**Kick-off: underwater robot swarm set**

Our first customers are university groups that study how underwater robots work together. They have simulations and tank toys, but nothing they can take to a lake or harbour. We will sell them a set: two free-swimming robotic fish, a surface floater with a winch, and a sinker that hangs from the floater on a tether and links it to the fish. Two pilot groups expect sets in four months. After that we plan 15 sets a year, at no more than €9,000 each for parts and making.

**Use.** An operator on shore commands the fish by way of the floater and sinker. The fish have no cable and must find and follow each other. All work in fresh water and in the sea, down to 20 m.

**Fish.** At least 0.5 m/s, turning without headway, one hour per charge. A fish that loses power must come up by itself. Each fits a case pocket 500 × 200 × 250 mm.

**Sinker.** It carries the customers' oxygen, conductivity, pH and temperature probes, which have M20 × 1.5 studs and bodies up to 32 mm across. It fits within 250 × 250 × 500 mm.

**Floater.** It moves in any direction and turns on the spot. The winch covers the full 20 m in ten minutes, holds any depth without power, and holds the sinker in air while two people lift the floater out. Limit: 600 × 600 × 500 mm.

**Handling.** No single body above 15 kg; the whole set below 30 kg.

**Sealing.** Fish and sinker IP68 at 20 m, the floater's electronics IP67. Its deck gear must stand splashes.

**Power.** Everything runs on 11.1 V lithium-ion packs. Fish and sinker charge overnight from a 19 V supply without being opened, because students will do it.

**Design reasoning**

**What 20 m and a student's hands ask**

Twenty metres is 0.2 MPa. That is mild for a round hull, so seals matter more than walls. The harder cases are a fish that must rise when it dies yet still dive, and a winch that lifts the whole sinker in air. Fifteen sets a year and four months to the first two rule out tooling. If a mould costs €6,000, it adds €200 to each of a year's 30 fairings, and the fish alone has six large skin pieces. I therefore use printed nylon, laser-cut sheet, turned parts and bought units.

**A fish that swims with propellers**

A flapping tail would look right, but it needs an oscillating drive through a seal. Flooded brushless motors need no shaft seal, so the tail fin is fixed and a ducted propeller stands on each side of it. Equal thrust drives the fish forward, unequal thrust turns it. For drag I take the fish's whole frame, 170 × 198 mm, at a coefficient of 1: at 0.5 m/s that is 125 Pa × 0.034 m² = 4.2 N. I estimate 4 N from each thruster at its rated 0.03 N m, so two give 8 N.

For depth I compare a ballast piston with a third propeller. Shifting 1% of 3.35 litres takes a 30 mm piston 47 mm of stroke against 141 N at 20 m, with a sliding seal. The propeller wins: the same motor stands upright in a tunnel through the keel. The fish is trimmed about 1% buoyant, 0.2 to 0.4 N, so it rises without power. Reversed, the propeller pushes down with an estimated 1.1 N. Sea water adds about 90 g of lift, so steel discs of 11 g in water go on two studs under the keel: one on each stud in fresh water, four more on each at sea.

The hull is a clear cast acrylic tube, 100 mm outside with a 5 mm wall. An aluminium tube would be stronger but would hide the LED strips by which the fish follow each other. The wall is 4 mm where the ends are bored for the seals; hoop stress there is 0.2 × 50 / 4 = 2.5 MPa. Anodised aluminium flanges plug both ends, each with two 3 mm O-rings in a 2.4 mm gap, a squeeze of one fifth. Three cameras look through a bought dome. The nylon skin floods and carries no pressure. It leaves the tube's sides bare for the lights.

**The sinker as relay and probe station**

Radio does not carry under water, so the floater passes commands down the tether and the sinker sends them on by sound. Both fish carry a transducer on the back. The sinker uses the same sealing scheme on a 110 mm tube. Nylon collars clamp it and carry the feet and an acetal plate 216 mm across, on which the four probes hang. A stainless disc of 1.37 kg inside leaves the sinker 1.1 kg heavy in water. A rope bridle with equal legs takes the pull from a thimble in the tether, so the cable's penetrator carries none.

**The winch**

The sinker comes to about 5.2 kg in air; I take 5.3 kg, 52 N. The tether's outer turns lie at a radius of 77 mm, so the drum needs 4.0 N m. The 12 V worm gearmotor gives 2.8 N m and cannot drive the drum directly. A 30-tooth steel pinion on a 90-tooth acetal wheel triples that to 8.4 N m, and I count on 7.5 after losses. The worm locks itself, which replaces a brake. The drum turns at 6 rpm. Between its limits lie 49.8 turns at a mean wound diameter of 131 mm: 20.5 m in 8.3 minutes.

A level-wind would add a screw and a carriage to be kept clean of sand. Instead the drum is roomy: 20 m of 7.6 mm tether takes 1.16 litres if packed square, and the drum holds 2.5. The turns may heap, so depth is read from the sinker's pressure sensor. Two magnets on the tether trip reed sensors at the ends of travel, and the lower one leaves three turns on the drum. The shaft runs in two 6002 bearings in acetal pedestals. Spring pins carry the torque; at 7.5 N m the wheel's pin sees 500 N per shear plane, 65 MPa.

**A raft that carries it**

Raft and winch come to about 12.5 kg, and the hanging sinker adds 1.1. A 400 mm square float would sink 85 mm under that. At 500 × 530 mm, less corners and well, the area is 0.254 m² and the draught 54 mm, which leaves 42 mm of the 96 mm thickness dry. Closed-cell foam, routed from a slab, lies between two 3 mm acrylic sheets. Twelve bolts run in aluminium sleeves through both sheets, so tightening them does not crush the acrylic. Four thrusters under the corners stand at 45 degrees and give thrust in every direction and a turn. Steel straps carry a lifting bar, set 29 mm off centre toward the winch to come near the centre of mass.

**Pieces and processes**

Skins, ducts, propellers, trays and covers are sintered nylon, which makes curved pieces with lead channels and screw seats without a mould. Flat pieces are cut by laser. The hulls' flanges and caps are turned, then drilled and tapped on the mill. All ten propellers use one motor type, in two hands of blade. Computers, motor controllers, modems, packs, penetrators, the IP67 junction box and the slip ring are bought. One small charger board serves fish and sinker.

**Leads and closing up**

A fish's four outside leads pass through compression penetrators in one upright row in the rear cap, where the tail is longest. The tray is loaded in the open, then the keel, rear fairing and tail are added and their leads are joined on it. Only then does the tube slide on from the front, with its bands straddling the keel's rail. The cameras are plugged in on slack cable, and the front flange goes in with the vent open. Two notches in each flange let a blade lever it out for service. On the floater, cables enter the box through glands and penetrators, and its battery is charged where it lies, with the lid off.

**Check against the brief**

- Depth and IP68: the tube stress is low, in the wider sinker 0.2 × 55 / 4 = 2.8 MPa against about 70 for acrylic, and at a modulus of 3 GPa its 5 mm wall buckles at about 0.75 MPa against 0.2; sealing is to be tested by vacuum and immersion. Life in sea water isn't shown: the flooded motors and the steel screws in aluminium need a long salt-water soak.
- Floater's electronics IP67: the bought box, its vent and its stop button are rated so, but the drilled box with its glands is to be tested. The winch has gaskets against splashes only, as asked; these are to be tested too.
- Fish speed: 8 N against 4.2 N on paper; to be tested, as is turning.
- One hour: the pack holds 58 Wh. Electronics at 15 W leave 43 W for propulsion, against 13 W at the two tail shafts at rated torque, before losses and the depth propeller's share. At the 2.7 A allowed for each motor the two would take 60 W and the pack would last 46 minutes, so the draw at 0.5 m/s must be measured, and a larger pack fitted if it is too high. To be tested.
- Rising without power: to be tested; the margin is only 20 to 40 g and must be set in a tank for each water.
- Fish size: met, 433 × 170 × 198 mm in 500 × 200 × 250. Sinker: met, 220 mm across and 436 high in 250 × 250 × 500. Floater: met, 500 × 530 × 415 mm in 600 × 600 × 500.
- Probes: met; the plate takes four M20 studs at a radius of 91 mm, where a 32 mm body reaches from 75 to 107, between the collar's 68 and the plate's edge at 108.
- Winch: 7.5 N m against 4.0, or 5.0 if the turns heap up to the rim, so the lift is met by calculation. The 8.3 minutes hold at the motor's 12 V; at 11.1 V it takes about 9, still within ten, but a nearly flat pack may miss that and is to be tested: at 9 V the sum gives 11. The supervisor must therefore read the pack's voltage, which isn't in the model yet, end the work and haul the sinker up at 10.5 V, where the full travel takes 9.5 minutes by the same sum, still to be timed with the sinker in the water; this leaves the last of the pack's charge unused. Holding without power rests on the worm and is to be tested, also with the sinker in air while two people lift the floater out.
- Floater's movement: to be tested, as are the commands by radio from shore and by sound, and the fish finding and following each other.
- Mass: I budgeted 22 kg for the set, and the pieces add up to about 25; below 30 either way. The heaviest body is the floater at about 12.5 kg, against 15. To be weighed.
- Supply: met, all four packs are 11.1 V lithium-ion.
- Charging: 5.2 Ah at 1.5 A takes 3.5 hours plus the taper, through a capped socket. To be tested; the charger chip's pins and values must be checked against its data sheet before boards are ordered.
- Cost: not costed; parts and making must be added up against the €9,000 before release. No moulds, one thruster motor type, one charger board and bought electronics serve it.
- Four months: no piece waits for a tool; still to be shown from the suppliers' delivery times.

Some weak spots stay open. The raft leans about 3 degrees toward the winch, and its lowest corner may have only 24 mm of freeboard; before release it needs more foam on the winch's side, or weight moved away from it. Afloat, the supervisor therefore stops the winch at 40 N of pull. A fish's centre of mass lies only about 6 mm below its centre of buoyancy, so a shifted battery shows at once in its pitch; the tray still needs stops at the pack's ends, set after trimming.

design.py (build123d, millimetres) builds the pieces and their assembly, and ends with product, the parts list, where each made piece names the folder of its shop programs. Its other words: bodies: what moves as one, the first standing still; joins: how the copies of a body hold; joints: a tree, each at 0 in the pose drawn; couples: gears, screws, belts and cables; cables: drawn only; order: each copy with the way it comes from, and how far; show: about six seconds of the product at work; yearly: how many are made in a year; spec: the ratings, loads, sizes and flows of such a product; drives: what moves each axis; tools: tool points with their payload; balances: it walks, flies, swims or balances. Part 1 of 5:

FILE: design.py
"""Underwater swarm set: two robotic fish, a floater with its winch, and a tethered sinker."""

import functools
import math

from build123d import *


# ---------------------------------------------------------------- sizes: fits and seals
PLAY = 0.2  # a side, in printed sockets
PILOT = {2.2: 1.7, 2.9: 2.3, 3.5: 2.7}  # for thread-forming screws
CLEAR = {2: 2.3, 2.2: 2.5, 2.5: 2.7, 2.9: 3.3, 3: 3.4, 3.5: 4, 4: 4.5, 5: 5.5, 6: 6.6}
TUBE_WALL, LAND_WALL, TUBE_LEAD = 5, 4, (2, 0.8)  # cast tube is bored true where the O-rings seal, and led in (long, deep)
PRY_NOTCH, PRY_ANGLES = (18, 8, 2), (90, 270)  # a blade in them levers a flange out of its tube
COLLAR_T, LIP_T, SPIGOT_PLAY, EDGE = 14, 3.5, 0.4, 0.5  # hull flanges
GROOVE_W, GROOVE_DEPTH = 4, 2.4  # radial O-rings of 3 mm cord
FACE_W, FACE_DEPTH, FACE_CORD = 2.1, 1.2, 1.5  # face O-rings
CAP_SCREW_ANGLES, CAP_THREAD = range(0, 360, 60), 8
FISH_SIDE_THREAD, SINKER_SIDE_THREAD, HOLDER_THREAD, COVER_THREAD, FOOT_THREAD = (6, 7.5), (6.5, 8), (7, 8.2), (9, 10.5), (14, 16.5)  # tapped, drilled
LIP_SCREW_ANGLES = range(45, 360, 90)
PORT_D, PORT_PITCH, POTTED_H, PEDESTAL_STEM, JACKET_STOP = 10, 1, 8, 20, 5  # M10 x 1 penetrators
PORT_NUT, CAP_KEY = (12, 11), 5  # their compression nuts, across flats and high; the key that opens sealing caps and vents
GLAND_D, GLAND_PITCH, GLAND_STEM, GLAND_H = 12, 1.5, 9, 22  # M12 x 1.5 glands
FLOOD_D, TAPE, SEAL_T, GROMMET_HOLE = 3, (120, 25, 2.5), 1, 10  # flood holes, battery tape, bonded seals and grommets

# ---------------------------------------------------------------- sizes: thruster (z aft from the motor's foot, strut toward -y)
MOTOR_D, MOTOR_FOOT, MOTOR_H, MOTOR_SHAFT = 23, 3.5, 17, 3
MOTOR_SCREWS, BELL_SCREWS = [(-8, 0), (8, 0)], [(-6, 0), (6, 0)]
MOTOR_SEAT, MOTOR_LEAD_Y = 3, -7
HUB_D, HUB_FROM, HUB_T, PROP_D, BLADES = 26.4, 8, 2.5, 56, 3
BLADE_ROWS = [(11, 17, 2.4, 32), (17, 23, 2.2, 24), (23, 25, 1.8, 19), (29, 18, 1.5, 16)]  # radius, chord, thickness, angle
DUCT_D, DUCT_WALL, DUCT_L, DUCT_SCREW_Z = 62, 2, 31, 3.5
LUG_W, DUCT_KEY = 7, (2.5, 3)  # the keys keep the duct from tilting into the blades
POD_D, POD_L = 24, 24
STRUT_CHORD, STRUT_T, STRUT_Z, STRUT_ROOT, STRUT_TIP, ROOT_SCREW = 18, 11, -10, 48.8, 33, 44
STRUT_NOSE = STRUT_Z - STRUT_CHORD / 2
LEAD_IN, LEAD_OUT = Vector(0, MOTOR_LEAD_Y, 0), Vector(0, -30, STRUT_NOSE)  # the motor lead's way through the strut
LEAD_WAY = (LEAD_OUT - LEAD_IN).normalized()
LEAD_D, SHEATH_D = 2.5, 5.5

# ---------------------------------------------------------------- sizes: fish (x aft from the nose ring, y to starboard, z up from the hull's axis)
# Rows: x, half width, bottom, top, height of the widest line, fullness (2 is an ellipse).
BODY = [(0, 46, -46, 47, 0, 2), (4, 51, -52, 55, 0, 2), (10, 55, -58, 63, 0, 2), (16, 57, -60.5, 67, 0, 2), (23, 57, -60.5, 67.5, 0, 2)]
BACK = [(23, 55, -58, 66, 0, 2), (60, 55, -58, 67, 0, 2), (120, 55, -58, 72, 0, 2), (195, 55, -58, 77, 0, 2), (240, 55, -58, 75, 0, 2), (272, 55, -58, 68, 0, 2), (288, 55, -59, 63, 0, 2)]
TAIL = [(288, 55, -59, 63, 0, 2), (297, 52.5, -55, 58, 0, 2), (307, 44, -47, 50, 0, 2), (315, 31, -41, 42, 0, 2), (323, 16, -38, 38, 0, 2), (332, 9, -38, 38, 0, 2),
        (345, 6, -40, 40, 0, 2), (361, 4.5, -46, 46, 0, 2), (377, 3.5, -53, 53, 0, 2), (392, 3, -62, 62, 0, 2), (405, 2.5, -68, 68, 0, 2)]
KEEL = [(23, 36, -60, -25, -40, 2), (40, 39, -67, -25, -42, 2.2), (64, 45, -79, -26, -45, 2.4), (90, 50, -87, -28, -47, 2.6), (114, 51, -87, -28, -47, 2.6),
        (140, 49.5, -89, -28, -46, 2.2), (158, 44, -91, -27, -44, 1.9), (182, 40, -81, -27, -43, 1.9), (212, 38, -67, -26, -42, 2), (250, 37, -60, -25, -40, 2), (288, 36, -59, -25, -39, 2)]
FIN_FORK = [(370, 0), (377, 14), (386, 31), (396, 49), (407, 67)]  # x, z of the trailing edge
NOSE_END, BACK_SEAM, TAIL_START, WINDOW_TOP, SKIN_WALL = 23, 199, 288, 30, 3
FISH_D, FISH_BORE, FISH_LIP, FISH_SPIGOT, FISH_GROOVES = 100, 78, 62, 22, (5, 13)
FISH_BOLT_R, FISH_FACE_RING, FISH_LIP_R, FISH_SIDE_HOLE = 45.5, 80, 34.5, 5
FISH_SIDE_ANGLES = (90, 280)  # unevenly spaced, so that a flange takes its two screws one way up only
FISH_TUBE_L = TAIL_START - NOSE_END - 2 * COLLAR_T
CRADLE_D, TUBE_ROOM = FISH_D + 2 * PLAY, FISH_D + 1.4  # on the turned collars, and round the cast tube
FISH_CAP_T, DOME_R, DOME_WALL, DOME_FLANGE_T, DOME_X = 6, 42, 3.5, 5, 14
DOME_RING_T = 2  # it spreads the screws' load over the dome's flange
LEAD_PORTS = {"transducer": (0, 31.5), "port motor": (0, 13), "starboard motor": (0, -13), "depth motor": (0, -31.5)}  # y, z; in the fin's root, where the tail is longest
FISH_PORTS = LEAD_PORTS | {"pressure": (22, 20), "charge": (-20, -25), "vent": (20, -25)}
PORT_ROOM, LEAD_TURN = 14.5, (10, 12)  # the tail's bore round a penetrator, and the y and z across which its lead turns back at three diameters' radius
LEAD_BAY, LEAD_BAY_HALF, LEAD_BAY_Z, LEAD_BAY_WALL = 326, 13, (8.5, 34), 3.5  # the room for those turns, above and below the struts
SERVICE_H, SERVICE_HOLE = 20, 17  # charging socket and vent are reached from behind, through the tail's underside
SOCKET_H, SOCKET_CAP, CAP_FLUTES = 38, (14, 16), 12  # the socket is long enough for its cap to stand clear of the tail
BAND_W, BAND_T, BAND_X, BAND_R, BAND_ARC = 24, 2, (37, 255), FISH_D / 2 + 0.15, 320  # open over the keel, so that they spring onto the tube
RAIL_W = 28  # of the keel's rail, which the bands straddle as the tube slides on
STRAP_X, STRAP_W, STRAP_T, STRAP_R, STRAP_Z, STRAP_ARC = 33, 26, 0.8, 45.4, 20.4, 104
PATCH_X, PATCH_D, PATCH_Z, PATCH_H = 78, 27, 65, 4.5
TRANSDUCER_D, TRANSDUCER_H, TRANSDUCER_Z, TRANSDUCER_LEAD, MARKER_D, MARKER_T = 38, 50, 58, 12, 32, 1
TONGUE_X, TONGUE_HALF, TONGUE_TOP, TONGUE_SCREW = 169, 22, 66, 174
NOSE_SCREWS, CHIN_SCREWS, CHIN_D, CHIN_L = [(-27, 52), (27, 52)], [(-24, -51), (24, -51)], 10, 14  # y, z
VENT_X, VENT_Y, VENT_SIZE = 234, 7, (8, 7)  # in the rear fairing's back
TAIL_SCREWS = [(-24, 50), (24, 50), (-18, -51.5), (18, -51.5)]
END_SCREW_SEAT, RADIAL_SEAT, WIRE_Y, WIRE_Z = 4, 55, 9, 54.3
TAIL_BULKHEAD, THRUSTER_X, THRUSTER_Y = 311, 333, 52
DEPTH_X, DEPTH_Z, DEPTH_BORE = 114, -77, 58
INLET, INLET_AT = (60, 8), (118, 49, -43)  # one in each side of the keel: 9 cm2 together
INLET_RISE, INLET_DEPTH = 35, 20  # they rise outward, so that the jets of the reversed propeller push the fish down
CHAMBER_W, CHAMBER_FLOOR = 78, -58  # between the inlets and the propeller
TENON, TENON_Y, TENON_TOP, TENON_SCREW = (12, 6, 7), 35, -63, DEPTH_X + 6
# Trim: weights and discs bring the fish, with its leads, plugs and the boards' parts, to about 1% under what it displaces in fresh water,
# with its centre of mass straight below its centre of buoyancy.
# Discs of 11 g in water are added or taken off from outside for buoyancy, and the pack is moved along its tape for pitch.
# The sea asks 90 g, which is four more discs on each stud; a stud takes seven under its nut.
TRIM, TRIM_X, TRIM_FLOOR = (25, 32, 12), 60, -65.5
DISC_D, DISC_T, DISCS, DISC_STUDS, DISC_SEAT, STUD_SEAT = 26, 3, 1, [(165, -18), (165, 18)], -58, -54
NOSE_WEIGHT, NOSE_WEIGHT_Z, NOSE_WEIGHT_SCREWS, NOSE_WEIGHT_THREAD = (40, 50, 15), -20, (-12, 12), (7, 9.5)
FLOOD_X = {"front": 161, "tail": 298}  # they let the air out of the hollow skin
FISH_HEIGHT, FISH_PITCH = 76, 4.5  # as it lies on its keel
TRAY_X, TRAY_RING_T, TRAY_HALF, TRAY_R, TRAY_TOP = 62, 8, 35, 44.2, -10
TRAY_END = TAIL_START - COLLAR_T - FISH_SPIGOT
PACK, PACK_X, PACK_Z = (134, 56, 19), 146, -25  # 3S2P of 18650 cells
BRACKET_SEAT, BRACKET_RING_T, BRACKET_ARM = NOSE_END + COLLAR_T + FISH_SPIGOT - LIP_T, 7, 12  # of the camera bracket
PCB_T, STANDOFF_D = 1.6, 4.2
FISH_BOARD, FISH_BOARD_X = (180, 70), 153
FISH_BOARD_SCREWS = [(x, y) for x in (-85, -45, 35, 85) for y in (-31.7, 31.7)]
PI_HOLES = [(x, y) for x in (-29, 29) for y in (-24.5, 24.5)]  # Raspberry Pi, 58 x 49
ESC_HOLES = [(x, y) for x in (-15.25, 15.25) for y in (-15.25, 15.25)]  # flight stack, 30.5 square
MODEM_HOLES = [(x, y) for x in (-19, 19) for y in (-22, 22)]
LINK_HOLES = [(x, y) for x in (-18, 18) for y in (-16, 16)]
MODULE_HOLES = {"Computer": PI_HOLES, "Motor controller": ESC_HOLES, "Modem board": MODEM_HOLES, "Tether interface": LINK_HOLES, "Radio": LINK_HOLES}
FISH_MODULES = {"Motor controller": (65, 0, 6), "Computer": (-2.5, 0, 12), "Modem board": (65, 0, 18)}  # x, y on the board, standoff
FISH_PLUGS = {"battery": (-70, 12), "drives": (36.5, 18), "charge": (36.5, -16), "computer": (-62, -14), "port lamp": (-70, -29.5), "starboard lamp": (-70, 29.5), "signals": (50, -29.5),
              "modem": (68, -29.5), "pressure": (50, 29.5), "leak": (68, 29.5), "thermistor": (-70, 1.5)}
CHARGER_BOARD, FISH_CHARGER, SINKER_CHARGER = (24, 18), (-50, -11, 90), (0, 24.7, 0)  # one small board for all three hulls: its x, y and turn on the main board
CHARGER_HEADERS, HEADER_PITCH, HEADER_H = {2: (-9.6, 5.4, 0), 3: (7.3, -7.2, 90)}, 2.54, 2.5  # by their pins: x, y and turn on the charger board
FISH_WIRE_HOLE, WIRE_SLOT, IMU_AT, IMU_PINS = (-83, 12), (7, 14), (-78, -12), -7.75  # the slot passes an XT30 plug
STRIP, STRIP_X, STRIP_Z, LED_PITCH, LEDS = (167, 10, 0.5), 152, -15.5, 16.7, 10
CAMERA_BOARD, CAMERA_SCREWS, CAMERA_X, CAMERA_SPLAY, WEDGE_FACE = 20, [(-7.5, -7.5), (7.5, 7.5)], 0, 50, 21

# ---------------------------------------------------------------- sizes: sinker (z up from the floor, on its axis)
SINKER_D, SINKER_BORE, SINKER_LIP, SINKER_SPIGOT, SINKER_GROOVES = 110, 82, 68, 32, (13, 21)
SINKER_BOLT_R, SINKER_FACE_RING, SINKER_LIP_R, SINKER_CAP_T = 50.5, 88, 37.5, 10
SINKER_LOW, SINKER_HIGH = 64, 359  # the flanges' outer faces
SINKER_TUBE_L = SINKER_HIGH - SINKER_LOW - 2 * COLLAR_T
SINKER_RELIEF = 8  # past the collars' screw holes, so that their edges cannot nick the O-rings
CLAMP_D, CLAMP_H, CLAMP_SEAT, LAP_Y, LAP_L, LAP_SEAT = 136, 38, 61.4, 62, 20, 64
LAP_SCREWS = [(x, z) for x in (-4, -14) for z in (10, 28)]
PAD_HALF, PAD_SCREWS = 22, [(y, z) for y in (-12, 12) for z in (16, 30)]
PLATE_D, PLATE_T, PLATE_SCREW_R, PLATE_SCREW_ANGLES = 216, 8, 62, range(45, 360, 90)
PROBE_R, PROBE_ANGLES = 91, {"long probe": 217, "slim probe": 37, "pH probe": 92, "temperature probe": 133}
PROBE_THREAD, PROBE_NUT, TALL_NUT = 20, (32, 12), (28, 22)
SINKER_EYES = [(-80, 0), (80, 0)]
SINKER_PORT_R, SINKER_PORTS = 36, {"long probe": 238, "vent": 272, "switch": 306, "tether": 342, "slim probe": 50}
SINKER_PORTS |= {"pH probe": 84, "transducer": 118, "temperature probe": 152, "charge": 195}
DEPTH_SENSOR, HOLDER_LEAD_ANGLE = (0, -12), 101  # under the transducer's holder
HOLDER_D, HOLDER_GAP, HOLDER_FLOOR, HOLDER_H, HOLDER_SCREWS = 54, 10, 17, 24, [(-16.3, 16.3), (16.3, 16.3)]
SOUNDER = (34, 38)
BRACKET_Z, BRACKET_T, BRACKET_OUT, BRACKET_HALF = 70, 4, 110, 46
FOOT_X, FOOT_W, FOOT_SCREW_Y, FOOT_SCREW_X = 88, 30, 38, (-10, 10)
FOOT_OUTSIDE, FOOT_INSIDE = [(46, 70), (62, 39), (68, 0)], [(62, 0), (56, 35), (43, 60)]
WEIGHT_D, WEIGHT_T, WEIGHT_BORE = 80, 35, 10.5  # it leaves the sinker 1.1 kg heavy in water
RACK_TURN, RACK_LOW, RACK_FRONT, RACK_BACK, RACK_POST = 45, 112, -22, 3, 5  # the rack hangs from the top flange and ends 2 above the bottom one
RACK_TOP = SINKER_HIGH - COLLAR_T - SINKER_SPIGOT
SINKER_BOARD, SINKER_BOARD_Z = (70, 176), 216
SINKER_BOARD_SCREWS = [(x, y) for x in (-31.7, 31.7) for y in (-84, 18, 84)]
SINKER_MODULES = {"Tether interface": (0, 65, 8)}  # its terminal's pins clear the converter's coil
SINKER_PLUGS = {"battery": (-14, 37), "switch": (0, 37), "computer": (15, 37), "modem": (18, 30), "thermistor": (-17, 30), "port lamp": (-29, 48), "long probe": (-29, 58), "temperature probe": (-29, 68), "link": (-29, 76.6),
                "charge": (29, 33), "starboard lamp": (29, 45), "slim probe": (29, 55), "pH probe": (29, 65), "pressure": (29, 75)}
SINKER_WIRE_HOLE = (-27, 35)
RESISTOR_Y = [-76 + 17 * k for k in range(6)]
RACK_MODULES = {"Computer": 220, "Modem board": 150}
LEAK_Z, LEAK_SCREWS = 119.5, [(-31.7, 0), (31.7, 0)]
RIBBON_X, RIBBON_W, RIBBON_L, RIBBON_RISE = 20, 15, 121, 15.5
THIMBLE_R, THIMBLE_L, THIMBLE_T, THIMBLE_HOLE, ROPE_D, HITCH_R = 17, 36, 11, 21, 4.5, 8.6

# ---------------------------------------------------------------- sizes: floater (centred on the origin)
FLOAT_W, FLOAT_D, FLOAT_H, FLOAT_CUT, SKIN_T, STAND_H = 500, 530, 90, 30, 3, 90
DECK = STAND_H + FLOAT_H + 2 * SKIN_T
BOLT_X, BOLT_Y = 229, 241
ANTENNA_COVER_AT, ANTENNA_D, ANTENNA_H = (214, -233), 55, 31
ANTENNA_AT = (209, -228)  # beside the corner's bolt, which shares its cover
ANTENNA_SCREWS, ANTENNA_DROP, ANTENNA_SLOT, DROP_D = [(-15.5, -15.5), (15.5, 15.5)], (200, -104), 12, 24
DECK_BOLTS = [(-BOLT_X, y) for y in (-BOLT_Y, -80, 80, BOLT_Y)] + [(BOLT_X, y) for y in (-BOLT_Y, BOLT_Y)]
BOX_BOLTS = [(BOLT_X, y) for y in (-100, 100)]  # the right edge's middle two pass through the box's floor
LEG_BOLTS = [(x, y) for y in (-BOLT_Y, BOLT_Y) for x in (-76, 75)]
BOLTS = DECK_BOLTS + BOX_BOLTS + LEG_BOLTS
PLATE_WINDOW, PLATE_WINDOW_HALF, PLATE_WINDOW_R = (-15, 185), 95, 25  # the bottom plate is cut away under the box, where it carries nothing
TIE_MOUNT, TIE_MOUNT_AT, TIE_BRIDGE = (28, 1.5), (48, 148), (14, 3, 5)
SLEEVE_D, SLEEVE_WALL, SLEEVE_HOLE, SLEEVE_L = 9, 1, 9.3, FLOAT_H + 2 * SKIN_T  # through both sheets, so that the bolts squeeze no acrylic
FOAM_HOLE, ACCESS_D = 10.5, 14
WELL, FOAM_WELL, WELL_HALF, WELL_R = (-198, -56), (-102, -28), 60, 12
TROUGH, TROUGH_DEPTH = (WELL[0], FOAM_WELL[1]), 16  # the foam stays under the drum and bears it
BAR, BAR_L, BAR_X, BAR_Z = 20, 510, -29, 365
BAR_EDGE = 0.3  # the chamfer on all edges of its sawn ends, which a hand meets when the floater is carried
LEG_W, LEG_T, LEG_R = 25, 3, 6
LEG_PATH = [(-89, 0), (-57, 0), (-46, 176), (-8, 176), (58, 0), (88, 0)]  # x, height of the centre line over the feet's
EYE_D, EYE_WIRE, EYE_NECK = 29, 5, (13, 10)
DRUM_X, DRUM_Z, DRUM_D, DRUM_HALF, WOUND_D, TETHER_D = -147, 276, 200, 53, 162, 7.6
CORE_D, CORE_WALL = 100, 3  # the tether winds at random: it fills under half of the drum, which leaves it room to heap
GRIP, GRIP_Y, GRIP_SQUEEZE, GRIP_SCREWS, GRIP_BEND = (20, 8, 28), 38, 0.6, (-9, 9), 3 * TETHER_D  # the clamp on the tether's inner end
GRIP_SEAT = 12  # deep enough to bury the points of the clamp's screws
HATCH_HALF, HATCH_Z, CORE_RIB, CORES_WAY = 13, (-30, 40), 2.5, 9  # an opening in the barrel, through which tether and slip ring are spliced
SPLICE, SPLICE_AT = (14, 36), (24, 0, 0)
SPLICE_CLIP_T, SPLICE_CLIP_Z, SPLICE_CLIP_LIP = 1.4, (10, 24), 2.5  # it reaches past the splice's middle and snaps over it by 0.5 a side
CORE_SCREWS = [(30 * math.cos(math.radians(a)), 30 * math.sin(math.radians(a))) for a in range(45, 360, 90)]
SHAFT_D, JOURNAL_D, SHAFT_NEAR, SHOULDER, SHAFT_BORE, SHAFT_CROSS = 18, 15, -72, 61, 8, (-20, 6)
HAUL, VEER = 1380, 46 * 360  # degrees to the upper limit, and to the lower one, which leaves three turns on the drum
PIN_D, CORE_PIN_Y, WHEEL_PIN_Y, CORE_PIN_L = 4, DRUM_HALF - 2, 85, 40  # the pins go in first: core and wheel slide onto them by a slot
CLIP_GROOVE, CLIP_T, BORE_LEAD = 12, 1.3, 0.8  # DIN 6799, and the chamfer of the gears' bores
BEARING_D, BEARING_W, BEARING_BORE = 32, 9, 31.92  # 6002, pressed into acetal and shut in between shoulders
PEDESTAL_R, PEDESTAL_Y, PEDESTAL_T, PEDESTAL_BORE, PEDESTAL_FEET = 43, 60, 20, 27, (-28, 28)
PEDESTAL_DOWELS, DOWEL, DOWEL_BORE = (-14, 14), (4, 12), 3.9  # they line the two bearings up on the deck
AXLE_H, BEARING_SEAT = DRUM_Z - DECK, SHOULDER - PEDESTAL_Y + BEARING_W
PEDESTAL_OUT = PEDESTAL_Y + PEDESTAL_T
COVER_SCREWS = [(0, 32)] + [(x, z) for x in (-32, 32) for z in (0, -33, -66)]
RING_SCREWS = [(17.5 * math.cos(math.radians(a)), 17.5 * math.sin(math.radians(a))) for a in (90, 210, 330)]
RING_THREAD = (6.5, 8)  # tapped, drilled: the slip ring's holes end short of the bearing seat
WIRE_POCKET, WIRE_POCKET_Z, WIRE_POCKET_DEPTH, WIRE_POCKET_R = (44, 24), -54, 16, 5
COVER_R, COVER_T, HOOD_R, HOOD_T, COVER_FOOT, COVER_FOOT_SCREWS = 37, 6, 28.5, 19, (54, 14), [(x, y) for x in (-21, 21) for y in (26, 44)]
COVER_BLEND = 5
HOOD_WALL, HOOD_DROP, GASKET_W, GASKET_T, GASKET_SEAT = 3, AXLE_H - COVER_FOOT[1] - 7, 3.5, 3, 2  # the foam is squeezed by a third
MODULE, WHEEL_TEETH, PINION_TEETH, BACKLASH, MESH_ANGLE = 1.5, 90, 30, 0.15, 22
CENTRES = MODULE * (WHEEL_TEETH + PINION_TEETH) / 2
PINION_AT = (CENTRES * math.cos(math.radians(MESH_ANGLE)), CENTRES * math.sin(math.radians(MESH_ANGLE)))
WHEEL_Y, WHEEL_T, WHEEL_HUB, PINION_Y, PINION_T, PINION_HUB, PINION_BORE = WHEEL_PIN_Y + PIN_D / 2, 10, (30, 6), 86, 12, (20, 7), 8
WHEEL_HOLES, PINION_STOP = (6, 39, 30), (6, 2)  # count, radius and size; the step in the pinion's bore that the shaft stops on
CASE_R, CASE_SMALL_R, CASE_WALL, CASE_DEPTH, CASE_LIP, MOTOR_PLATE_T = 75, 34, 2.5, 27, 3, 6
MOTOR_PLATE_Y = PEDESTAL_OUT + CASE_DEPTH
SHAFT_FAR = MOTOR_PLATE_Y + MOTOR_PLATE_T
# The motor plate sets the gears' centres: one reamed hole runs on the drum shaft's end, the other takes the motor's pilot and its shaft seal
PLATE_JOURNAL, MOTOR_PILOT, SHAFT_SEAL_T = JOURNAL_D + 0.05, (14, 2), 4
CASE_SCREW_ANGLES, CASE_SCREW_R, PINION_SCREWS = (75, 135, 220, 315), 76, [(0, 38), (-28, 26), (-35, -15)]  # round the wheel, and round the pinion
GEARMOTOR_TURN, GEARMOTOR_SCREWS, GEARMOTOR_SHAFT = 28, [(x, y) for x in (-14, 14) for y in (-29, 11)], 25
HOOD_HALF, HOOD_END, HOOD_H, HOOD_CORNER, HOOD_FLANGE = 25, -113, 43, 12, (4, 5)
HOOD_SCREWS, HOOD_ROOF, HOOD_BLEND = [(x, y) for x in (-31, 31) for y in (5, -50, -107)], 4, 8
BAY_END, BAY_H = -40, 68  # the hood's wiring bay, over the motor's can
WINCH_GLAND, LIMITS_GLAND, TWIN_HOLES = (HOOD_HALF, -88, 50), (HOOD_HALF, -64, 50), (-1.8, 1.8)  # they open into the bay and point down
MOTOR_SOCKET, SENSOR_LEAD_D = (0, -101, 38), 2  # the socket's mouth, on the encoder
GUIDE_X, GUIDE_D, GUIDE_H, GUIDE_BORE, GUIDE_FLANGE, GUIDE_SENSORS = -65, 30, 48, 14, (68, 8), (14, 38)
GUIDE_NECK, GUIDE_BEND, GUIDE_FLARE = (48, 5), 23, 72  # a trumpet of three tether diameters lines the bottom plate's hole
LIMIT_MAGNET = (10, 14)
GUIDE_SCREWS = [(30 * math.cos(math.radians(a)), 30 * math.sin(math.radians(a))) for a in (60, 180, 300)]
FLOAT_THRUSTER, FLOAT_THRUSTER_Z, FLOAT_LEAD_HOLE = (190, 168), 38.5, (160, 178)
FOOT_BLOCK, FOOT_BLOCK_SCREWS = (40, 24, 16), [(-14, STRUT_Z), (14, STRUT_Z)]
BOX_AT, BOX_SIZE, BOX_H, LID_H, BOX_WALL, BOX_R, GLAND_Z = (153, 3), (190, 250), 70, 23, 3, 10, 43
BOX_RIM, BOX_RIM_H = 2, 5
BOX_POSTS = [(x, y) for x in (-87, 87) for y in (-117, 117)]
BOX_GLANDS = {"tether": (10, -1), "front left": (40, -1), "front right": (70, -1), "rear left": (10, 1), "rear right": (40, 1)}  # x, front or back wall
WINCH_GLAND_Y, WINCH_GLAND_Z, BOX_VENT_Y, BOX_VENT_Z = 8, 51, -14, 58
BOX_VENT_STEM = BOX_WALL + BOX_RIM  # the vent is screwed in from inside, and ends flush with the rim
STOP_X = -20  # on the back wall, 120 inside the float's edge, where no quay or boat can press it
BOX_SPACERS, SPACER_H, SPACER_HOLE = [(x, y) for x in (-66, 66) for y in (-78, 0, 78)], 45, 4.3
SHELF_Z = BOX_WALL + SEAL_T + SPACER_H
SPACER_STUD, BOX_TAPES = 14, (-25, 25)
BIG_PACK = (114, 136, 39)  # 3S8P
FLOATER_BOARD = (146, 170)
FLOATER_MODULES = {"Computer": (12, 50, 12), "Motor controller": (38, -52, 6), "Tether interface": (-30, -56, 6), "Radio": (34, -8, 18)}
FLOATER_PLUGS = {"battery": (-56, 58), "drives": (4, -26), "winch": (-67, -22), "computer": (20, 16), "signals": (62, -36), "sensors": (-67, -42), "radio": (62, -18), "link": (-60, -62),
                 "stop": (-42, 80)}
FLOATER_IMU = (60, 45)
SLAB, SLAB_X, TOP_SLAB, TOP_SLAB_X, SLAB_Y = (260, 100, 45), 2, (180, 100, 45), 48, 175
STAND_BLOCK, STAND_X, STAND_RELIEF = (100, 270, 90), -200, (20, 16)

# ---------------------------------------------------------------- features
STANDING = (Align.CENTER, Align.CENTER, Align.MIN)
UP, DOWN, AFT, FORE, RIGHT, LEFT = (0, 0, 1), (0, 0, -1), (1, 0, 0), (-1, 0, 0), (0, 1, 0), (0, -1, 0)
CUT = Mode.SUBTRACT


def polar(r, angle):
    return r * math.cos(math.radians(angle)), r * math.sin(math.radians(angle))


def turned_by(points, angle, shift=(0, 0)):
    c, s = polar(1, angle)
    return [(shift[0] + x * c - y * s, shift[1] + x * s + y * c) for x, y in points]


def level(points, z):
    return [(x, y, z) for x, y in points]


def facing(point, way, across=None):
    """A place whose z points along way."""
    return Plane(origin=point, x_dir=across, z_dir=way).location


def rods(d, starts, way, length, mode=Mode.ADD):
    with Locations(*[facing(p, way) for p in starts]):
        Cylinder(d / 2, length, align=STANDING, mode=mode)


def holes(d, starts, way, depth):
    rods(d, starts, way, depth, CUT)


def disc(d, z0, z1, mode=Mode.ADD):
    rods(d, [(0, 0, z0)], UP, z1 - z0, mode)


def block(xs, ys, zs, mode=Mode.ADD, corner=0):
    with BuildSketch(Plane.XY.offset(zs[0])) as plan, Locations((sum(xs) / 2, sum(ys) / 2)):
        RectangleRounded(xs[1] - xs[0], ys[1] - ys[0], corner) if corner else Rectangle(xs[1] - xs[0], ys[1] - ys[0])
    extrude(plan.sketch, zs[1] - zs[0], mode=mode)


def both(size):
    return -size / 2, size / 2


def spun(profile, mode=Mode.ADD):
    """Revolves a profile of (radius, z) about z."""
    with BuildSketch(Plane.XZ) as half:
        Polygon(*profile, align=None)
    revolve(half.sketch, Axis.Z, mode=mode)


def hexagon(flats, z0, z1, mode=Mode.ADD):
    with BuildSketch(Plane.XY.offset(z0)) as plan:
        RegularPolygon(flats / 2, 6, major_radius=False)
    extrude(plan.sketch, z1 - z0, mode=mode)


def arch(r, drop, z0, z1, mode=Mode.ADD):
    """A round top about z, on straight sides that run down to y = -drop."""
    with BuildSketch(Plane.XY.offset(z0)) as plan:
        Circle(r)
        Rectangle(2 * r, drop, align=(Align.CENTER, Align.MAX))
    extrude(plan.sketch, z1 - z0, mode=mode)


def drilled(d, start, way, depth):
    """A blind hole that ends in the drill's point."""
    with Locations(facing(start, way)):
        Cylinder(d / 2, depth, align=STANDING, mode=CUT)
        with Locations((0, 0, depth)):
            Cone(d / 2, 0, 0.3 * d, align=STANDING, mode=CUT)


def tapped(d, pitch, starts, way, thread, depth):
    holes(d, starts, way, thread)
    for start in starts:
        drilled(d - pitch, start, way, depth)


def top_edges(part):
    return part.faces().sort_by(Axis.Z)[-1].outer_wire().edges()


def row_at(rows, x):
    """The row at x, on curves that pass through the given rows and never overshoot them."""
    rates = [[(v - u) / (b[0] - a[0]) for u, v in zip(a, b)] for a, b in zip(rows, rows[1:])]
    slopes = [rates[0], *([2 * p * q / (p + q) if p * q > 0 else 0 for p, q in zip(a, b)] for a, b in zip(rates, rates[1:])), rates[-1]]
    k = max(0, min(len(rows) - 2, sum(r[0] <= x for r in rows) - 1))
    h = rows[k + 1][0] - rows[k][0]
    t = (x - rows[k][0]) / h
    return [(1 + 2 * t) * (1 - t) ** 2 * a + t * (1 - t) ** 2 * h * p + t * t * (3 - 2 * t) * b + t * t * (t - 1) * h * q
            for a, b, p, q in zip(rows[k], rows[k + 1], slopes[k], slopes[k + 1])]


def skin(rows, x0, x1, count, wall=0, seam=270):
    """A smooth body along x through the rows, or the room inside its wall."""
    sections = []
    for k in range(count):
        x, half, low, high, mid, n = row_at(rows, x0 + (x1 - x0) * k / (count - 1))
        points = []
        for c, s in (polar(1, seam + a) for a in range(0, 360, 18)):
            r = (abs(c) ** n + abs(s) ** n) ** (-1 / n)
            points.append((x, (half - wall) * r * c, mid + r * s * ((high - mid if s > 0 else mid - low) - wall)))
        sections.append(Wire([Edge.make_spline(points, periodic=True, parameters=list(range(21)))]))
    return Solid.make_loft(sections)


# ---------------------------------------------------------------- pressure hulls
def flange_profile(d, bore, lip, spigot, grooves):
    """Radius and z of a flange: its outer face at z = 0, the spigot above the collar."""
    r, plug, end = d / 2, (d - SPIGOT_PLAY) / 2 - LAND_WALL, COLLAR_T + spigot
    root = r - LAND_WALL - GROOVE_DEPTH
    outside = [(r - EDGE, 0), (r, EDGE), (r, COLLAR_T), (plug, COLLAR_T)]
    for z in (COLLAR_T + g for g in grooves):
        outside += [(plug, z), (root, z), (root, z + GROOVE_W), (plug, z + GROOVE_W)]
    return outside + [(plug, end - 2), (plug - 0.7, end), (lip / 2, end), (lip / 2, end - LIP_T), (bore / 2, end - LIP_T), (bore / 2, 0)]


def face_groove(ring):
    return ring / 2 - 0.1, ring / 2 - 0.1 + FACE_W


def pry_radius(d):
    """Of the notches' middles: they stop short of the spigot."""
    return d / 2 - LAND_WALL + PRY_NOTCH[1] / 2 + 0.3


def flange_features(d, bore, lip, spigot, grooves, bolt_r, ring, lip_r):
    spun(flange_profile(d, bore, lip, spigot, grooves))
    inner, outer = face_groove(ring)
    spun([(inner, 0), (outer, 0), (outer, FACE_DEPTH), (inner, FACE_DEPTH)], CUT)
    tapped(3, 0.5, level([polar(bolt_r, a) for a in CAP_SCREW_ANGLES], 0), UP, CAP_THREAD, CAP_THREAD + 2)
    holes(CLEAR[2.9], level([polar(lip_r, a) for a in LIP_SCREW_ANGLES], COLLAR_T + spigot), DOWN, LIP_T)
    long, wide, deep = PRY_NOTCH
    with BuildSketch(Plane.XY.offset(COLLAR_T)) as notches, Locations(*[polar(pry_radius(d), a) for a in PRY_ANGLES]):
        SlotOverall(long, wide)
    extrude(notches.sketch, -deep, mode=CUT)


def tube_mouth(d, spigot, relief=0):
    """Radius and depth of the bore at a tube's end: a relief that the O-rings pass untouched, their lead-in and their land."""
    land, (long, deep) = d / 2 - LAND_WALL, TUBE_LEAD
    return [(land + deep, z) for z in sorted({0, relief})] + [(land, relief + long), (land, spigot + 1), (d / 2 - TUBE_WALL, spigot + 1 + long)]


def tube_features(d, length, mouth):
    spun([(d / 2, 0), (d / 2, length), *[(r, length - z) for r, z in mouth], *mouth[::-1]])


def cap_features(d, thick, bolt_r, ports):
    """A cap: its sealing face at z = 0."""
    spun([(0, 0), (d / 2, 0), (d / 2, thick - EDGE), (d / 2 - EDGE, thick), (0, thick)])
    holes(CLEAR[3], level([polar(bolt_r, a) for a in CAP_SCREW_ANGLES], 0), UP, thick)
    holes(PORT_D, level(ports, 0), UP, thick)  # M10 x 1


def make_fish_flange():
    with BuildPart() as flange:
        flange_features(FISH_D, FISH_BORE, FISH_LIP, FISH_SPIGOT, FISH_GROOVES, FISH_BOLT_R, FISH_FACE_RING, FISH_LIP_R)
        for angle in FISH_SIDE_ANGLES:
            tapped(3, 0.5, [(*polar(FISH_D / 2, angle), FISH_SIDE_HOLE)], (*polar(-1, angle), 0), *FISH_SIDE_THREAD)
    return flange.part


def make_fish_tube():
    with BuildPart() as tube:
        tube_features(FISH_D, FISH_TUBE_L, tube_mouth(FISH_D, FISH_SPIGOT))
    return tube.part


def make_rear_cap():
    with BuildPart() as cap:
        cap_features(FISH_D, FISH_CAP_T, FISH_BOLT_R, FISH_PORTS.values())
    return cap.part


def make_dome():
    rise = NOSE_END - DOME_X
    with BuildPart() as dome:
        with BuildSketch(Plane.XZ):
            with BuildLine():
                inner = DOME_R - DOME_WALL
                Polyline((inner, rise), (inner, 0), (FISH_D / 2, 0), (FISH_D / 2, DOME_FLANGE_T), (DOME_R, DOME_FLANGE_T), (DOME_R, rise))
                CenterArc((0, rise), DOME_R, 0, 90)
                CenterArc((0, rise), inner, 0, 90)
                Line((0, rise + inner), (0, rise + DOME_R))
            make_face()
        revolve(axis=Axis.Z)
        holes(CLEAR[3], level([polar(FISH_BOLT_R, a) for a in CAP_SCREW_ANGLES], 0), UP, DOME_FLANGE_T)
    return dome.part


def make_dome_ring():
    with BuildPart() as ring:
        disc(FISH_D, 0, DOME_RING_T)
        disc(2 * (DOME_R + PLAY), 0, DOME_RING_T, CUT)
        holes(CLEAR[3], level([polar(FISH_BOLT_R, a) for a in CAP_SCREW_ANGLES], 0), UP, DOME_RING_T)
    return ring.part


def rolled_strip(r, thick, wide, arc):
    """Rolled about y, from +x toward +z."""
    with BuildSketch(Plane.XY) as section, Locations((r, 0)):
        Rectangle(thick, wide, align=Align.MIN)
    revolve(section.sketch, axis=Axis((0, 0, 0), LEFT), revolution_arc=arc)


def make_band():
    with BuildPart() as band:
        rolled_strip(BAND_R, BAND_T, BAND_W, BAND_ARC)
    return band.part


# ---------------------------------------------------------------- the fish's skin
def hull_room():
    """The cradle for the tube and its two bands."""
    holes(CRADLE_D, [(0, 0, 0)], AFT, TAIL_START + 1)
    holes(TUBE_ROOM, [(NOSE_END + COLLAR_T, 0, 0)], AFT, FISH_TUBE_L)
    holes(TUBE_ROOM + 2 * BAND_T, [(x - PLAY, 0, 0) for x in BAND_X], AFT, BAND_W + 2 * PLAY)


def band_way():
    """Keel and rear fairing are fitted and wired first; the tube then slides in from the front with its bands on."""
    with BuildSketch(Plane.YZ) as way:
        Circle(TUBE_ROOM / 2 + BAND_T)
        Rectangle(RAIL_W, FISH_D, align=(Align.CENTER, Align.MAX), mode=CUT)
    extrude(way.sketch, BAND_X[1], mode=CUT)


def radial_screw(end, angle):
    """The seat of a screw into the front (1) or rear (-1) flange, and the way it faces."""
    c, s = polar(1, angle)
    way = Vector(0, end * c, s)
    return Vector(NOSE_END + FISH_SIDE_HOLE if end > 0 else TAIL_START - FISH_SIDE_HOLE, 0, 0) + way * RADIAL_SEAT, way


def radial_screw_hole(end, angle):
    seat, way = radial_screw(end, angle)
    holes(CLEAR[3], [seat], -way, 10)
    holes(6.2, [seat], way, 20)


def end_screw_holes(places, x, way):
    holes(CLEAR[2.2], [(x - way, y, z) for y, z in places], (way, 0, 0), 10)
    holes(4.6, [(x + way * END_SCREW_SEAT, y, z) for y, z in places], (way, 0, 0), 20)


def keel_flat():
    """The flat that the fish lies on."""
    with Locations(Rot(0, FISH_PITCH, 0) * Pos(0, 0, -FISH_HEIGHT - 20)):
        Box(600, 200, 40, mode=CUT)


def depth_tunnel():
    holes(DEPTH_BORE, [(DEPTH_X, 0, -100)], UP, 70)
    block((DEPTH_X - DEPTH_BORE / 2, DEPTH_X + DEPTH_BORE / 2), both(CHAMBER_W), (CHAMBER_FLOOR, -20), CUT, corner=6)
    (x, y, z), (out, up) = INLET_AT, polar(1, INLET_RISE)
    for side in (-1, 1):
        with BuildSketch(Plane((x, side * y, z), x_dir=AFT, z_dir=(0, side * out, up))) as inlet:
            SlotOverall(*INLET)
        extrude(inlet.sketch, INLET_DEPTH, both=True, mode=CUT)


def keel_tenons(play, mode):
    """Screwed up against the roofs of their mortises, they make one beam of the two keels."""
    long, wide, high = TENON
    for y in (-TENON_Y, TENON_Y):
        block((DEPTH_X - 1, DEPTH_X + long + 2 * play), (y - wide / 2 - play, y + wide / 2 + play), (TENON_TOP - high - 2 * play, TENON_TOP), mode)


def tenon_screws():
    return [(TENON_SCREW, y, CHAMBER_FLOOR) for y in (-TENON_Y, TENON_Y)]


def make_nose_ring():
    with BuildPart() as chins:
        rods(CHIN_D, [(NOSE_END, y, z) for y, z in CHIN_SCREWS], FORE, CHIN_L)
        fillet(chins.edges().group_by(Axis.X)[0], 2)
    with BuildPart() as ring:
        add(skin(BODY, 0, NOSE_END, 7))
        add(chins.part)
        holes(2 * DOME_R + 1, [(-1, 0, 0)], AFT, NOSE_END)
        holes(CRADLE_D, [(NOSE_END - DOME_FLANGE_T - DOME_RING_T - 2.5, 0, 0)], AFT, 10)
        end_screw_holes(NOSE_SCREWS + CHIN_SCREWS, NOSE_END, -1)
    return ring.part


def make_front_fairing():
    with BuildPart() as room:
        add(skin(BACK, NOSE_END, BACK_SEAM, 8, SKIN_WALL))
        block((STRAP_X + STRAP_W + 4, TONGUE_X - 4), both(80), (WINDOW_TOP + 4, 100), Mode.INTERSECT)
        holes(PATCH_D + 8, [(PATCH_X, 0, PATCH_Z - SKIN_WALL)], UP, 20)
    with BuildPart() as recess:
        block((STRAP_X - PLAY, STRAP_X + STRAP_W + PLAY), both(120), (STRAP_Z + polar(STRAP_R, STRAP_ARC / 2 + 1)[0], 100))
        holes(2 * STRAP_R, [(0, 0, STRAP_Z)], AFT, 100)
    with BuildPart() as fairing:
        add(skin(BACK, NOSE_END, BACK_SEAM, 9))
        block((0, TAIL_START), both(140), (-80, WINDOW_TOP), CUT)
        add(room.part, mode=CUT)
        add(recess.part, mode=CUT)
        hull_room()
        block((TONGUE_X - PLAY, BACK_SEAM + 1), both(2 * (TONGUE_HALF + PLAY)), (0, TONGUE_TOP), CUT)
        holes(TRANSDUCER_D + 2 * PLAY, [(BACK_SEAM, 0, 0)], UP, 100)
        holes(PATCH_D + 2 * PLAY, [(PATCH_X, 0, PATCH_Z)], UP, 20)
        radial_screw_hole(1, FISH_SIDE_ANGLES[0])
        holes(FLOOD_D, [(FLOOD_X["front"], 0, 0)], UP, 100)
        holes(PILOT[2.2], [(NOSE_END, y, z) for y, z in NOSE_SCREWS], AFT, 7)
        holes(CLEAR[2.2], [(TONGUE_SCREW, 0, TONGUE_TOP - 1)], UP, 10)
        holes(4.6, [(TONGUE_SCREW, 0, TONGUE_TOP + END_SCREW_SEAT)], UP, 20)
    return fairing.part


def make_rear_fairing():
    with BuildPart() as room:
        add(skin(BACK, BACK_SEAM, TAIL_START, 6, SKIN_WALL))
        block((BACK_SEAM + TRANSDUCER_D / 2 + 4, TAIL_START - 14), both(80), (WINDOW_TOP + 4, 100), Mode.INTERSECT)
    with BuildPart() as fairing:
        add(skin(BACK, BACK_SEAM, TAIL_START, 7))
        block((0, TAIL_START + 1), both(140), (-80, WINDOW_TOP), CUT)
        block((TONGUE_X, BACK_SEAM + 1), both(2 * TONGUE_HALF), (WINDOW_TOP + 4, TONGUE_TOP))
        add(room.part, mode=CUT)
        hull_room()
        band_way()
        holes(TRANSDUCER_D + 2 * PLAY, [(BACK_SEAM, 0, TRANSDUCER_Z)], UP, 40)
        holes(CLEAR[4], [(BACK_SEAM, 0, 45)], UP, 20)
        holes(8.4, [(BACK_SEAM, 0, 45)], UP, TRANSDUCER_Z - 48)
        block((BACK_SEAM + 4, BACK_SEAM + 28), (WIRE_Y - 2, WIRE_Y + 2), (40, TRANSDUCER_Z + 0.5), CUT)  # the transducer's lead
        block((TAIL_START - 20, TAIL_START + 1), (WIRE_Y - 2, WIRE_Y + 2), (40, WIRE_Z + 2), CUT)
        radial_screw_hole(-1, FISH_SIDE_ANGLES[0])
        with BuildSketch(Plane.XY.offset(FISH_D / 2)), Locations((VENT_X, -VENT_Y), (VENT_X, VENT_Y)):
            RectangleRounded(*VENT_SIZE, 1)
        extrude(amount=40, mode=CUT)
        holes(PILOT[2.2], [(TAIL_START, y, z) for y, z in TAIL_SCREWS if z > 0], FORE, 7)
        holes(PILOT[2.2], [(TONGUE_SCREW, 0, TONGUE_TOP)], DOWN, 8)
    return fairing.part


def make_front_keel():
    with BuildPart() as keel:
        add(skin(KEEL, NOSE_END, DEPTH_X, 8, seam=90))
        hull_room()
        band_way()
        depth_tunnel()
        keel_flat()
        radial_screw_hole(1, FISH_SIDE_ANGLES[1])
        holes(PILOT[2.2], [(NOSE_END, y, z) for y, z in CHIN_SCREWS], AFT, 7)
        block((TRIM_X - TRIM[0] / 2 - PLAY, TRIM_X + TRIM[0] / 2 + PLAY), both(TRIM[1] + 2 * PLAY), (TRIM_FLOOR, -30), CUT)
        holes(PILOT[2.9], [(TRIM_X, 0, TRIM_FLOOR)], DOWN, 8.5)
        keel_tenons(0, Mode.ADD)
        holes(PILOT[2.2], tenon_screws(), DOWN, CHAMBER_FLOOR - TENON_TOP + TENON[2])
    return keel.part

def make_rear_keel():
    reach, under = DEPTH_BORE / 2 + 3, DEPTH_Z - 5.5
    with BuildPart() as keel:
        add(skin(KEEL, DEPTH_X, TAIL_START, 13, seam=90))
        hull_room()
        band_way()
        depth_tunnel()
        rods(POD_D, [(DEPTH_X, 0, under)], UP, DEPTH_Z - under)  # the depth motor's pad and its arms
        block((DEPTH_X, DEPTH_X + reach), both(7), (under + 1.5, DEPTH_Z - 1))
        block((DEPTH_X, DEPTH_X + 5), both(2 * reach), (under + 2, DEPTH_Z - 0.5))
        keel_flat()
        holes(CLEAR[2], [(DEPTH_X + x, y, DEPTH_Z) for x, y in MOTOR_SCREWS], DOWN, 10)
        holes(4.2, [(DEPTH_X + x, y, DEPTH_Z - MOTOR_SEAT) for x, y in MOTOR_SCREWS], DOWN, 10)
        keel_tenons(PLAY, CUT)
        holes(CLEAR[2.2], tenon_screws(), DOWN, CHAMBER_FLOOR - TENON_TOP)
        with BuildSketch(Plane.XZ):  # the depth motor's lead
            Polygon((DEPTH_X + 20, DEPTH_Z), (DEPTH_X + 34, DEPTH_Z), (DEPTH_X + 70, -WIRE_Z - 1), (TAIL_START + 1, -WIRE_Z - 1), (TAIL_START + 1, -40), (DEPTH_X + 20, -40), align=None)
        extrude(amount=2, both=True, mode=CUT)
        radial_screw_hole(-1, FISH_SIDE_ANGLES[1])
        holes(DISC_D + 2 * PLAY, level(DISC_STUDS, DISC_SEAT), DOWN, 40)
        holes(CLEAR[4], level(DISC_STUDS, DISC_SEAT), UP, STUD_SEAT - DISC_SEAT)
        with BuildSketch(Plane.XY.offset(STUD_SEAT)), Locations(*DISC_STUDS):  # the studs' heads, which the tube shuts in
            RegularPolygon((HEX_HEADS[4][0] + PLAY) / 2, 6, major_radius=False)
        extrude(amount=10, mode=CUT)
        holes(PILOT[2.2], [(TAIL_START, y, z) for y, z in TAIL_SCREWS if z < 0], FORE, 7)
    return keel.part


def tail_thruster(side):
    """The place of the port (-1) or starboard (1) thruster."""
    return facing((THRUSTER_X, side * THRUSTER_Y, 0), AFT, (0, 0, -side))


def strut_socket(place):
    with BuildSketch(Plane(place * Plane.XZ.location).offset(STRUT_ROOT + PLAY)) as socket, Locations((0, STRUT_Z)):
        SlotOverall(STRUT_CHORD + 2 * PLAY, STRUT_T + 2 * PLAY, rotation=90)
    extrude(socket.sketch, -40, mode=CUT)


def make_tail():
    cap_end, (low, high) = TAIL_START + FISH_CAP_T, LEAD_BAY_Z
    with BuildPart() as bays:
        add(skin(TAIL, TAIL_BULKHEAD - 3, LEAD_BAY + 2, 6, LEAD_BAY_WALL))
        block((TAIL_BULKHEAD - 1, LEAD_BAY), both(2 * LEAD_BAY_HALF), both(2 * high), Mode.INTERSECT)
        block((cap_end, THRUSTER_X), both(FISH_D), both(2 * low), CUT)
    with BuildPart() as tail:
        add(skin(TAIL, TAIL_START, TAIL[-1][0], 24))
        with BuildSketch(Plane.XZ):
            with BuildLine():
                Spline(*[(x, -z) for x, z in FIN_FORK[:0:-1]], *FIN_FORK)
                x, z = FIN_FORK[-1]
                Polyline((x, z), (x + 5, z), (x + 5, -z), (x, -z))
            make_face()
        extrude(amount=20, both=True, mode=CUT)
        holes(CRADLE_D, [(TAIL_START - 1, 0, 0)], AFT, FISH_CAP_T + 3.2)
        add(skin(TAIL, cap_end + 1, TAIL_BULKHEAD, 5, wall=4.5), mode=CUT)
        add(bays.part, mode=CUT)
        holes(PORT_ROOM, [(cap_end, *port) for port in LEAD_PORTS.values()], AFT, GLAND_H + EDGE)
        block((TAIL_START - 1, cap_end + 5), (WIRE_Y - 2, WIRE_Y + 2), (0, WIRE_Z), CUT)  # the transducer's lead
        block((TAIL_START - 1, cap_end), (WIRE_Y - 2, WIRE_Y + 2), (0, WIRE_Z + 2), CUT)
        with BuildSketch(Plane.XZ):  # the depth motor's
            Polygon((TAIL_START - 1, -WIRE_Z - 1), (cap_end - 2, -WIRE_Z - 1), (cap_end + 7, -WIRE_Z + 5), (cap_end + 7, 0), (TAIL_START - 1, 0), align=None)
        extrude(amount=2, both=True, mode=CUT)
        end_screw_holes(TAIL_SCREWS, TAIL_START, 1)
        holes(FLOOD_D, [(FLOOD_X["tail"], 0, -100)], UP, 200)
        holes(SERVICE_HOLE, [(cap_end, *FISH_PORTS[port]) for port in ("charge", "vent")], AFT, THRUSTER_X - cap_end)
        for side in (-1, 1):
            place = tail_thruster(side)
            strut_socket(place)
            holes(CLEAR[2.2], [(TAIL_BULKHEAD - 1, side * (THRUSTER_Y - ROOT_SCREW), 0)], AFT, 6)
            holes(LEAD_D + 1, [(place * Pos(LEAD_OUT - LEAD_WAY * 3)).position], (LEAD_WAY.Z, side * LEAD_WAY.Y, 0), 11)
    return tail.part


def make_top_strap():
    with BuildPart() as strap:
        rolled_strip(STRAP_R, STRAP_T, STRAP_W, STRAP_ARC)
    return strap.part


def make_patch():
    with BuildPart() as patch:
        disc(PATCH_D, 0, PATCH_H)
        fillet(top_edges(patch), 2.5)
    return patch.part


def make_marker():
    with BuildPart() as marker:
        disc(MARKER_D, 0, MARKER_T)
    return marker.part


# ---------------------------------------------------------------- inside the fish
def make_tray():
    length, width, thick = PACK
    ring_x = TRAY_END - TRAY_RING_T
    with BuildPart() as tray:
        with BuildSketch(Plane.YZ.offset(TRAY_X)):
            Circle(TRAY_R)
            with Locations((0, TRAY_TOP)):
                Rectangle(2 * TRAY_HALF, TRAY_R, align=(Align.CENTER, Align.MAX), mode=Mode.INTERSECT)
        extrude(amount=ring_x - TRAY_X)
        with BuildSketch(Plane.YZ.offset(TRAY_X + 2)):
            with Locations((0, PACK_Z + 10)):
                RectangleRounded(width + 2 * PLAY, thick + 20, thick / 2)
        extrude(amount=ring_x - TRAY_X - 2, mode=CUT)
        floor = PACK_Z - thick / 2
        block((TRAY_X + 2, ring_x), both(TAPE[1] + 2 * PLAY), (floor - TAPE[2], PACK_Z), CUT)
        rods(2 * TRAY_R, [(ring_x, 0, 0)], AFT, TRAY_RING_T)
        holes(FISH_LIP - 2, [(ring_x, 0, 0)], AFT, TRAY_RING_T)
        holes(PILOT[2.9], [(TRAY_END, *polar(FISH_LIP_R, a)) for a in LIP_SCREW_ANGLES], FORE, 7)
        holes(PILOT[2.2], [(FISH_BOARD_X + x, y, TRAY_TOP) for x, y in FISH_BOARD_SCREWS], DOWN, 7)
    return tray.part


def make_nose_weight():
    """Its screwed end at x = 0."""
    long, wide, high = NOSE_WEIGHT
    with BuildPart() as weight:
        block((-long, 0), both(wide), both(high))
        tapped(4, 0.7, [(0, y, 0) for y in NOSE_WEIGHT_SCREWS], FORE, *NOSE_WEIGHT_THREAD)
    return weight.part


def make_trim_weight():
    with BuildPart() as weight:
        Box(*TRIM, align=STANDING)
        holes(CLEAR[3], [(0, 0, 0)], UP, TRIM[2])
    return weight.part


def make_trim_disc():
    with BuildPart() as weight:
        disc(DISC_D, 0, DISC_T)
        disc(CLEAR[4], 0, DISC_T, CUT)
    return weight.part


def camera_places():
    """One camera looks ahead and one to each side."""
    back, out = polar(WEDGE_FACE / 2, 90 - CAMERA_SPLAY)
    sides = [facing((CAMERA_X + back, s * (WEDGE_FACE / 2 + out), 0), (*polar(1, 180 - s * CAMERA_SPLAY), 0), UP) for s in (-1, 1)]
    return [facing((CAMERA_X, 0, 0), FORE, UP), *sides]


def make_camera_bracket():
    seat = BRACKET_SEAT
    back, out = polar(WEDGE_FACE, 90 - CAMERA_SPLAY)
    outside = [(CAMERA_X, WEDGE_FACE / 2), (CAMERA_X + back, WEDGE_FACE / 2 + out), (seat - 4, 32)]
    inside = [(seat - 4, 28), (CAMERA_X + back + 2, WEDGE_FACE / 2 + out - 4), (CAMERA_X + 5, WEDGE_FACE / 2 - 3)]
    with BuildPart() as bracket:
        with BuildSketch():
            half = outside + inside
            Polygon(*[(x, -y) for x, y in half], *half[::-1], align=None)
        extrude(amount=BRACKET_ARM, both=True)
        with BuildSketch(Plane.YZ.offset(seat - BRACKET_RING_T)):
            Circle(FISH_BORE / 2 - PLAY)
            Circle(27, mode=CUT)
            with Locations((0, NOSE_WEIGHT_Z)):
                Rectangle(NOSE_WEIGHT[1], NOSE_WEIGHT[2] + 1)
        extrude(amount=BRACKET_RING_T)
        holes(CLEAR[4], [(seat, y, NOSE_WEIGHT_Z) for y in NOSE_WEIGHT_SCREWS], FORE, BRACKET_RING_T)
        holes(PILOT[2.9], [(seat, *polar(FISH_LIP_R, a)) for a in LIP_SCREW_ANGLES], FORE, 7)
        with Locations(*camera_places()), Locations(*CAMERA_SCREWS):
            Cylinder(PILOT[2.2] / 2, 12, mode=CUT)
    return bracket.part


def standoff_holes(modules):
    return [(x + u, y + v) for name, (x, y, _) in modules.items() for u, v in MODULE_HOLES[name]]


def bare_board(size, screws, screw_d, modules, wire_holes=()):
    with BuildPart() as board:
        block(both(size[0]), both(size[1]), (0, PCB_T), corner=2)
        holes(screw_d, level(screws, 0), UP, PCB_T)
        holes(STANDOFF_D, level(standoff_holes(modules), 0), UP, PCB_T)
        for place in wire_holes:
            with BuildSketch(), Locations(place):
                SlotOverall(*WIRE_SLOT[::-1], rotation=90)
            extrude(amount=PCB_T, mode=CUT)
    return board.part


def make_charger_board():
    with BuildPart() as board:
        block(both(CHARGER_BOARD[0]), both(CHARGER_BOARD[1]), (0, PCB_T), corner=2)
    return board.part


def make_fish_board():
    return bare_board(FISH_BOARD, FISH_BOARD_SCREWS, CLEAR[2.5], FISH_MODULES, [FISH_WIRE_HOLE])


# ---------------------------------------------------------------- thrusters
def make_pod():
    lug = DUCT_D / 2 - DUCT_WALL - 0.05
    with BuildPart() as lugs:
        block(both(LUG_W), both(DUCT_D), (-6, 2 * DUCT_SCREW_Z))
        block(both(8), both(2 * lug - 11), (-7, 8), CUT)
        disc(2 * lug, -7, 8, Mode.INTERSECT)
    with BuildPart() as pod:
        with BuildSketch(Plane.XZ.offset(STRUT_ROOT)), Locations((0, STRUT_Z)):
            SlotOverall(STRUT_CHORD, STRUT_T, rotation=90)
        extrude(amount=-STRUT_ROOT - STRUT_TIP)
        fillet(pod.faces().sort_by(Axis.Y)[-1].edges(), 5)
        with BuildSketch(Plane.XZ):
            with BuildLine():
                Polyline((0, -POD_L), (0, 0), (POD_D / 2, 0), (POD_D / 2, POD_D / 2 - POD_L))
                CenterArc((0, POD_D / 2 - POD_L), POD_D / 2, 0, -90)
            make_face()
        revolve(axis=Axis.Z)
        add(lugs.part)
        holes(CLEAR[2], level(MOTOR_SCREWS, 0), DOWN, MOTOR_SEAT)
        holes(4.2, level(MOTOR_SCREWS, -MOTOR_SEAT), DOWN, POD_L)
        holes(LEAD_D + 0.7, [LEAD_IN - LEAD_WAY * 3], LEAD_WAY, 37)
        holes(PILOT[2.2], [(0, -ROOT_SCREW, STRUT_NOSE - 1)], UP, 9)
        for side in (-1, 1):
            holes(PILOT[2.2], [(0, side * DUCT_D / 2, DUCT_SCREW_Z)], (0, -side, 0), 8)
    return pod.part


def make_duct():
    with BuildPart() as duct:
        disc(DUCT_D, 0, DUCT_L)
        disc(DUCT_D - 2 * DUCT_WALL, 0, DUCT_L, CUT)
        fillet(duct.edges().filter_by(GeomType.CIRCLE), 0.5)
        wide, high = DUCT_KEY
        with Locations((0, 0, DUCT_SCREW_Z + EDGE / 2)), GridLocations(LUG_W + 2 * PLAY + wide, DUCT_D - DUCT_WALL - high - 1, 2, 2):
            Box(wide, high, 2 * DUCT_SCREW_Z - EDGE)
        holes(CLEAR[2.2], [(0, -DUCT_D, DUCT_SCREW_Z)], RIGHT, 2 * DUCT_D)
    return duct.part


@functools.cache
def make_left_propeller():
    top = MOTOR_H + HUB_T
    with BuildPart() as blade:
        for r, chord, thick, angle in BLADE_ROWS:
            with BuildSketch(Plane.YZ.offset(r)), Locations((0, (HUB_FROM + top) / 2)):
                Ellipse(chord / 2, thick / 2, rotation=-angle)
        loft()
        disc(PROP_D, 0, top + 5, Mode.INTERSECT)
    with BuildPart() as prop:
        disc(HUB_D, HUB_FROM, top)
        with PolarLocations(0, BLADES, start_angle=30):
            add(blade.part)
        disc(MOTOR_D + 0.3, 0, MOTOR_H, CUT)
        disc(5.2, 0, top, CUT)
        holes(CLEAR[2], level(BELL_SCREWS, MOTOR_H), UP, HUB_T)
    return prop.part


def make_right_propeller():
    left = make_left_propeller()
    with BuildPart() as prop:
        add(left)
        mirror(about=Plane.XZ, mode=Mode.REPLACE)
    return prop.part


def make_stator():
    with BuildPart() as stator:
        disc(MOTOR_D, 0, MOTOR_FOOT)
        disc(7, 0, 13.95)
        with BuildSketch(Plane.XY.offset(5)):
            with PolarLocations(6, 9):
                Rectangle(7, 3.2)
            Circle(9, mode=Mode.INTERSECT)
        extrude(amount=7)
        disc(MOTOR_SHAFT + 0.05, 0, MOTOR_H, CUT)
        disc(5.6, 0, 1.5, CUT)
        holes(2, level(MOTOR_SCREWS, 0), UP, MOTOR_FOOT)
    return stator.part
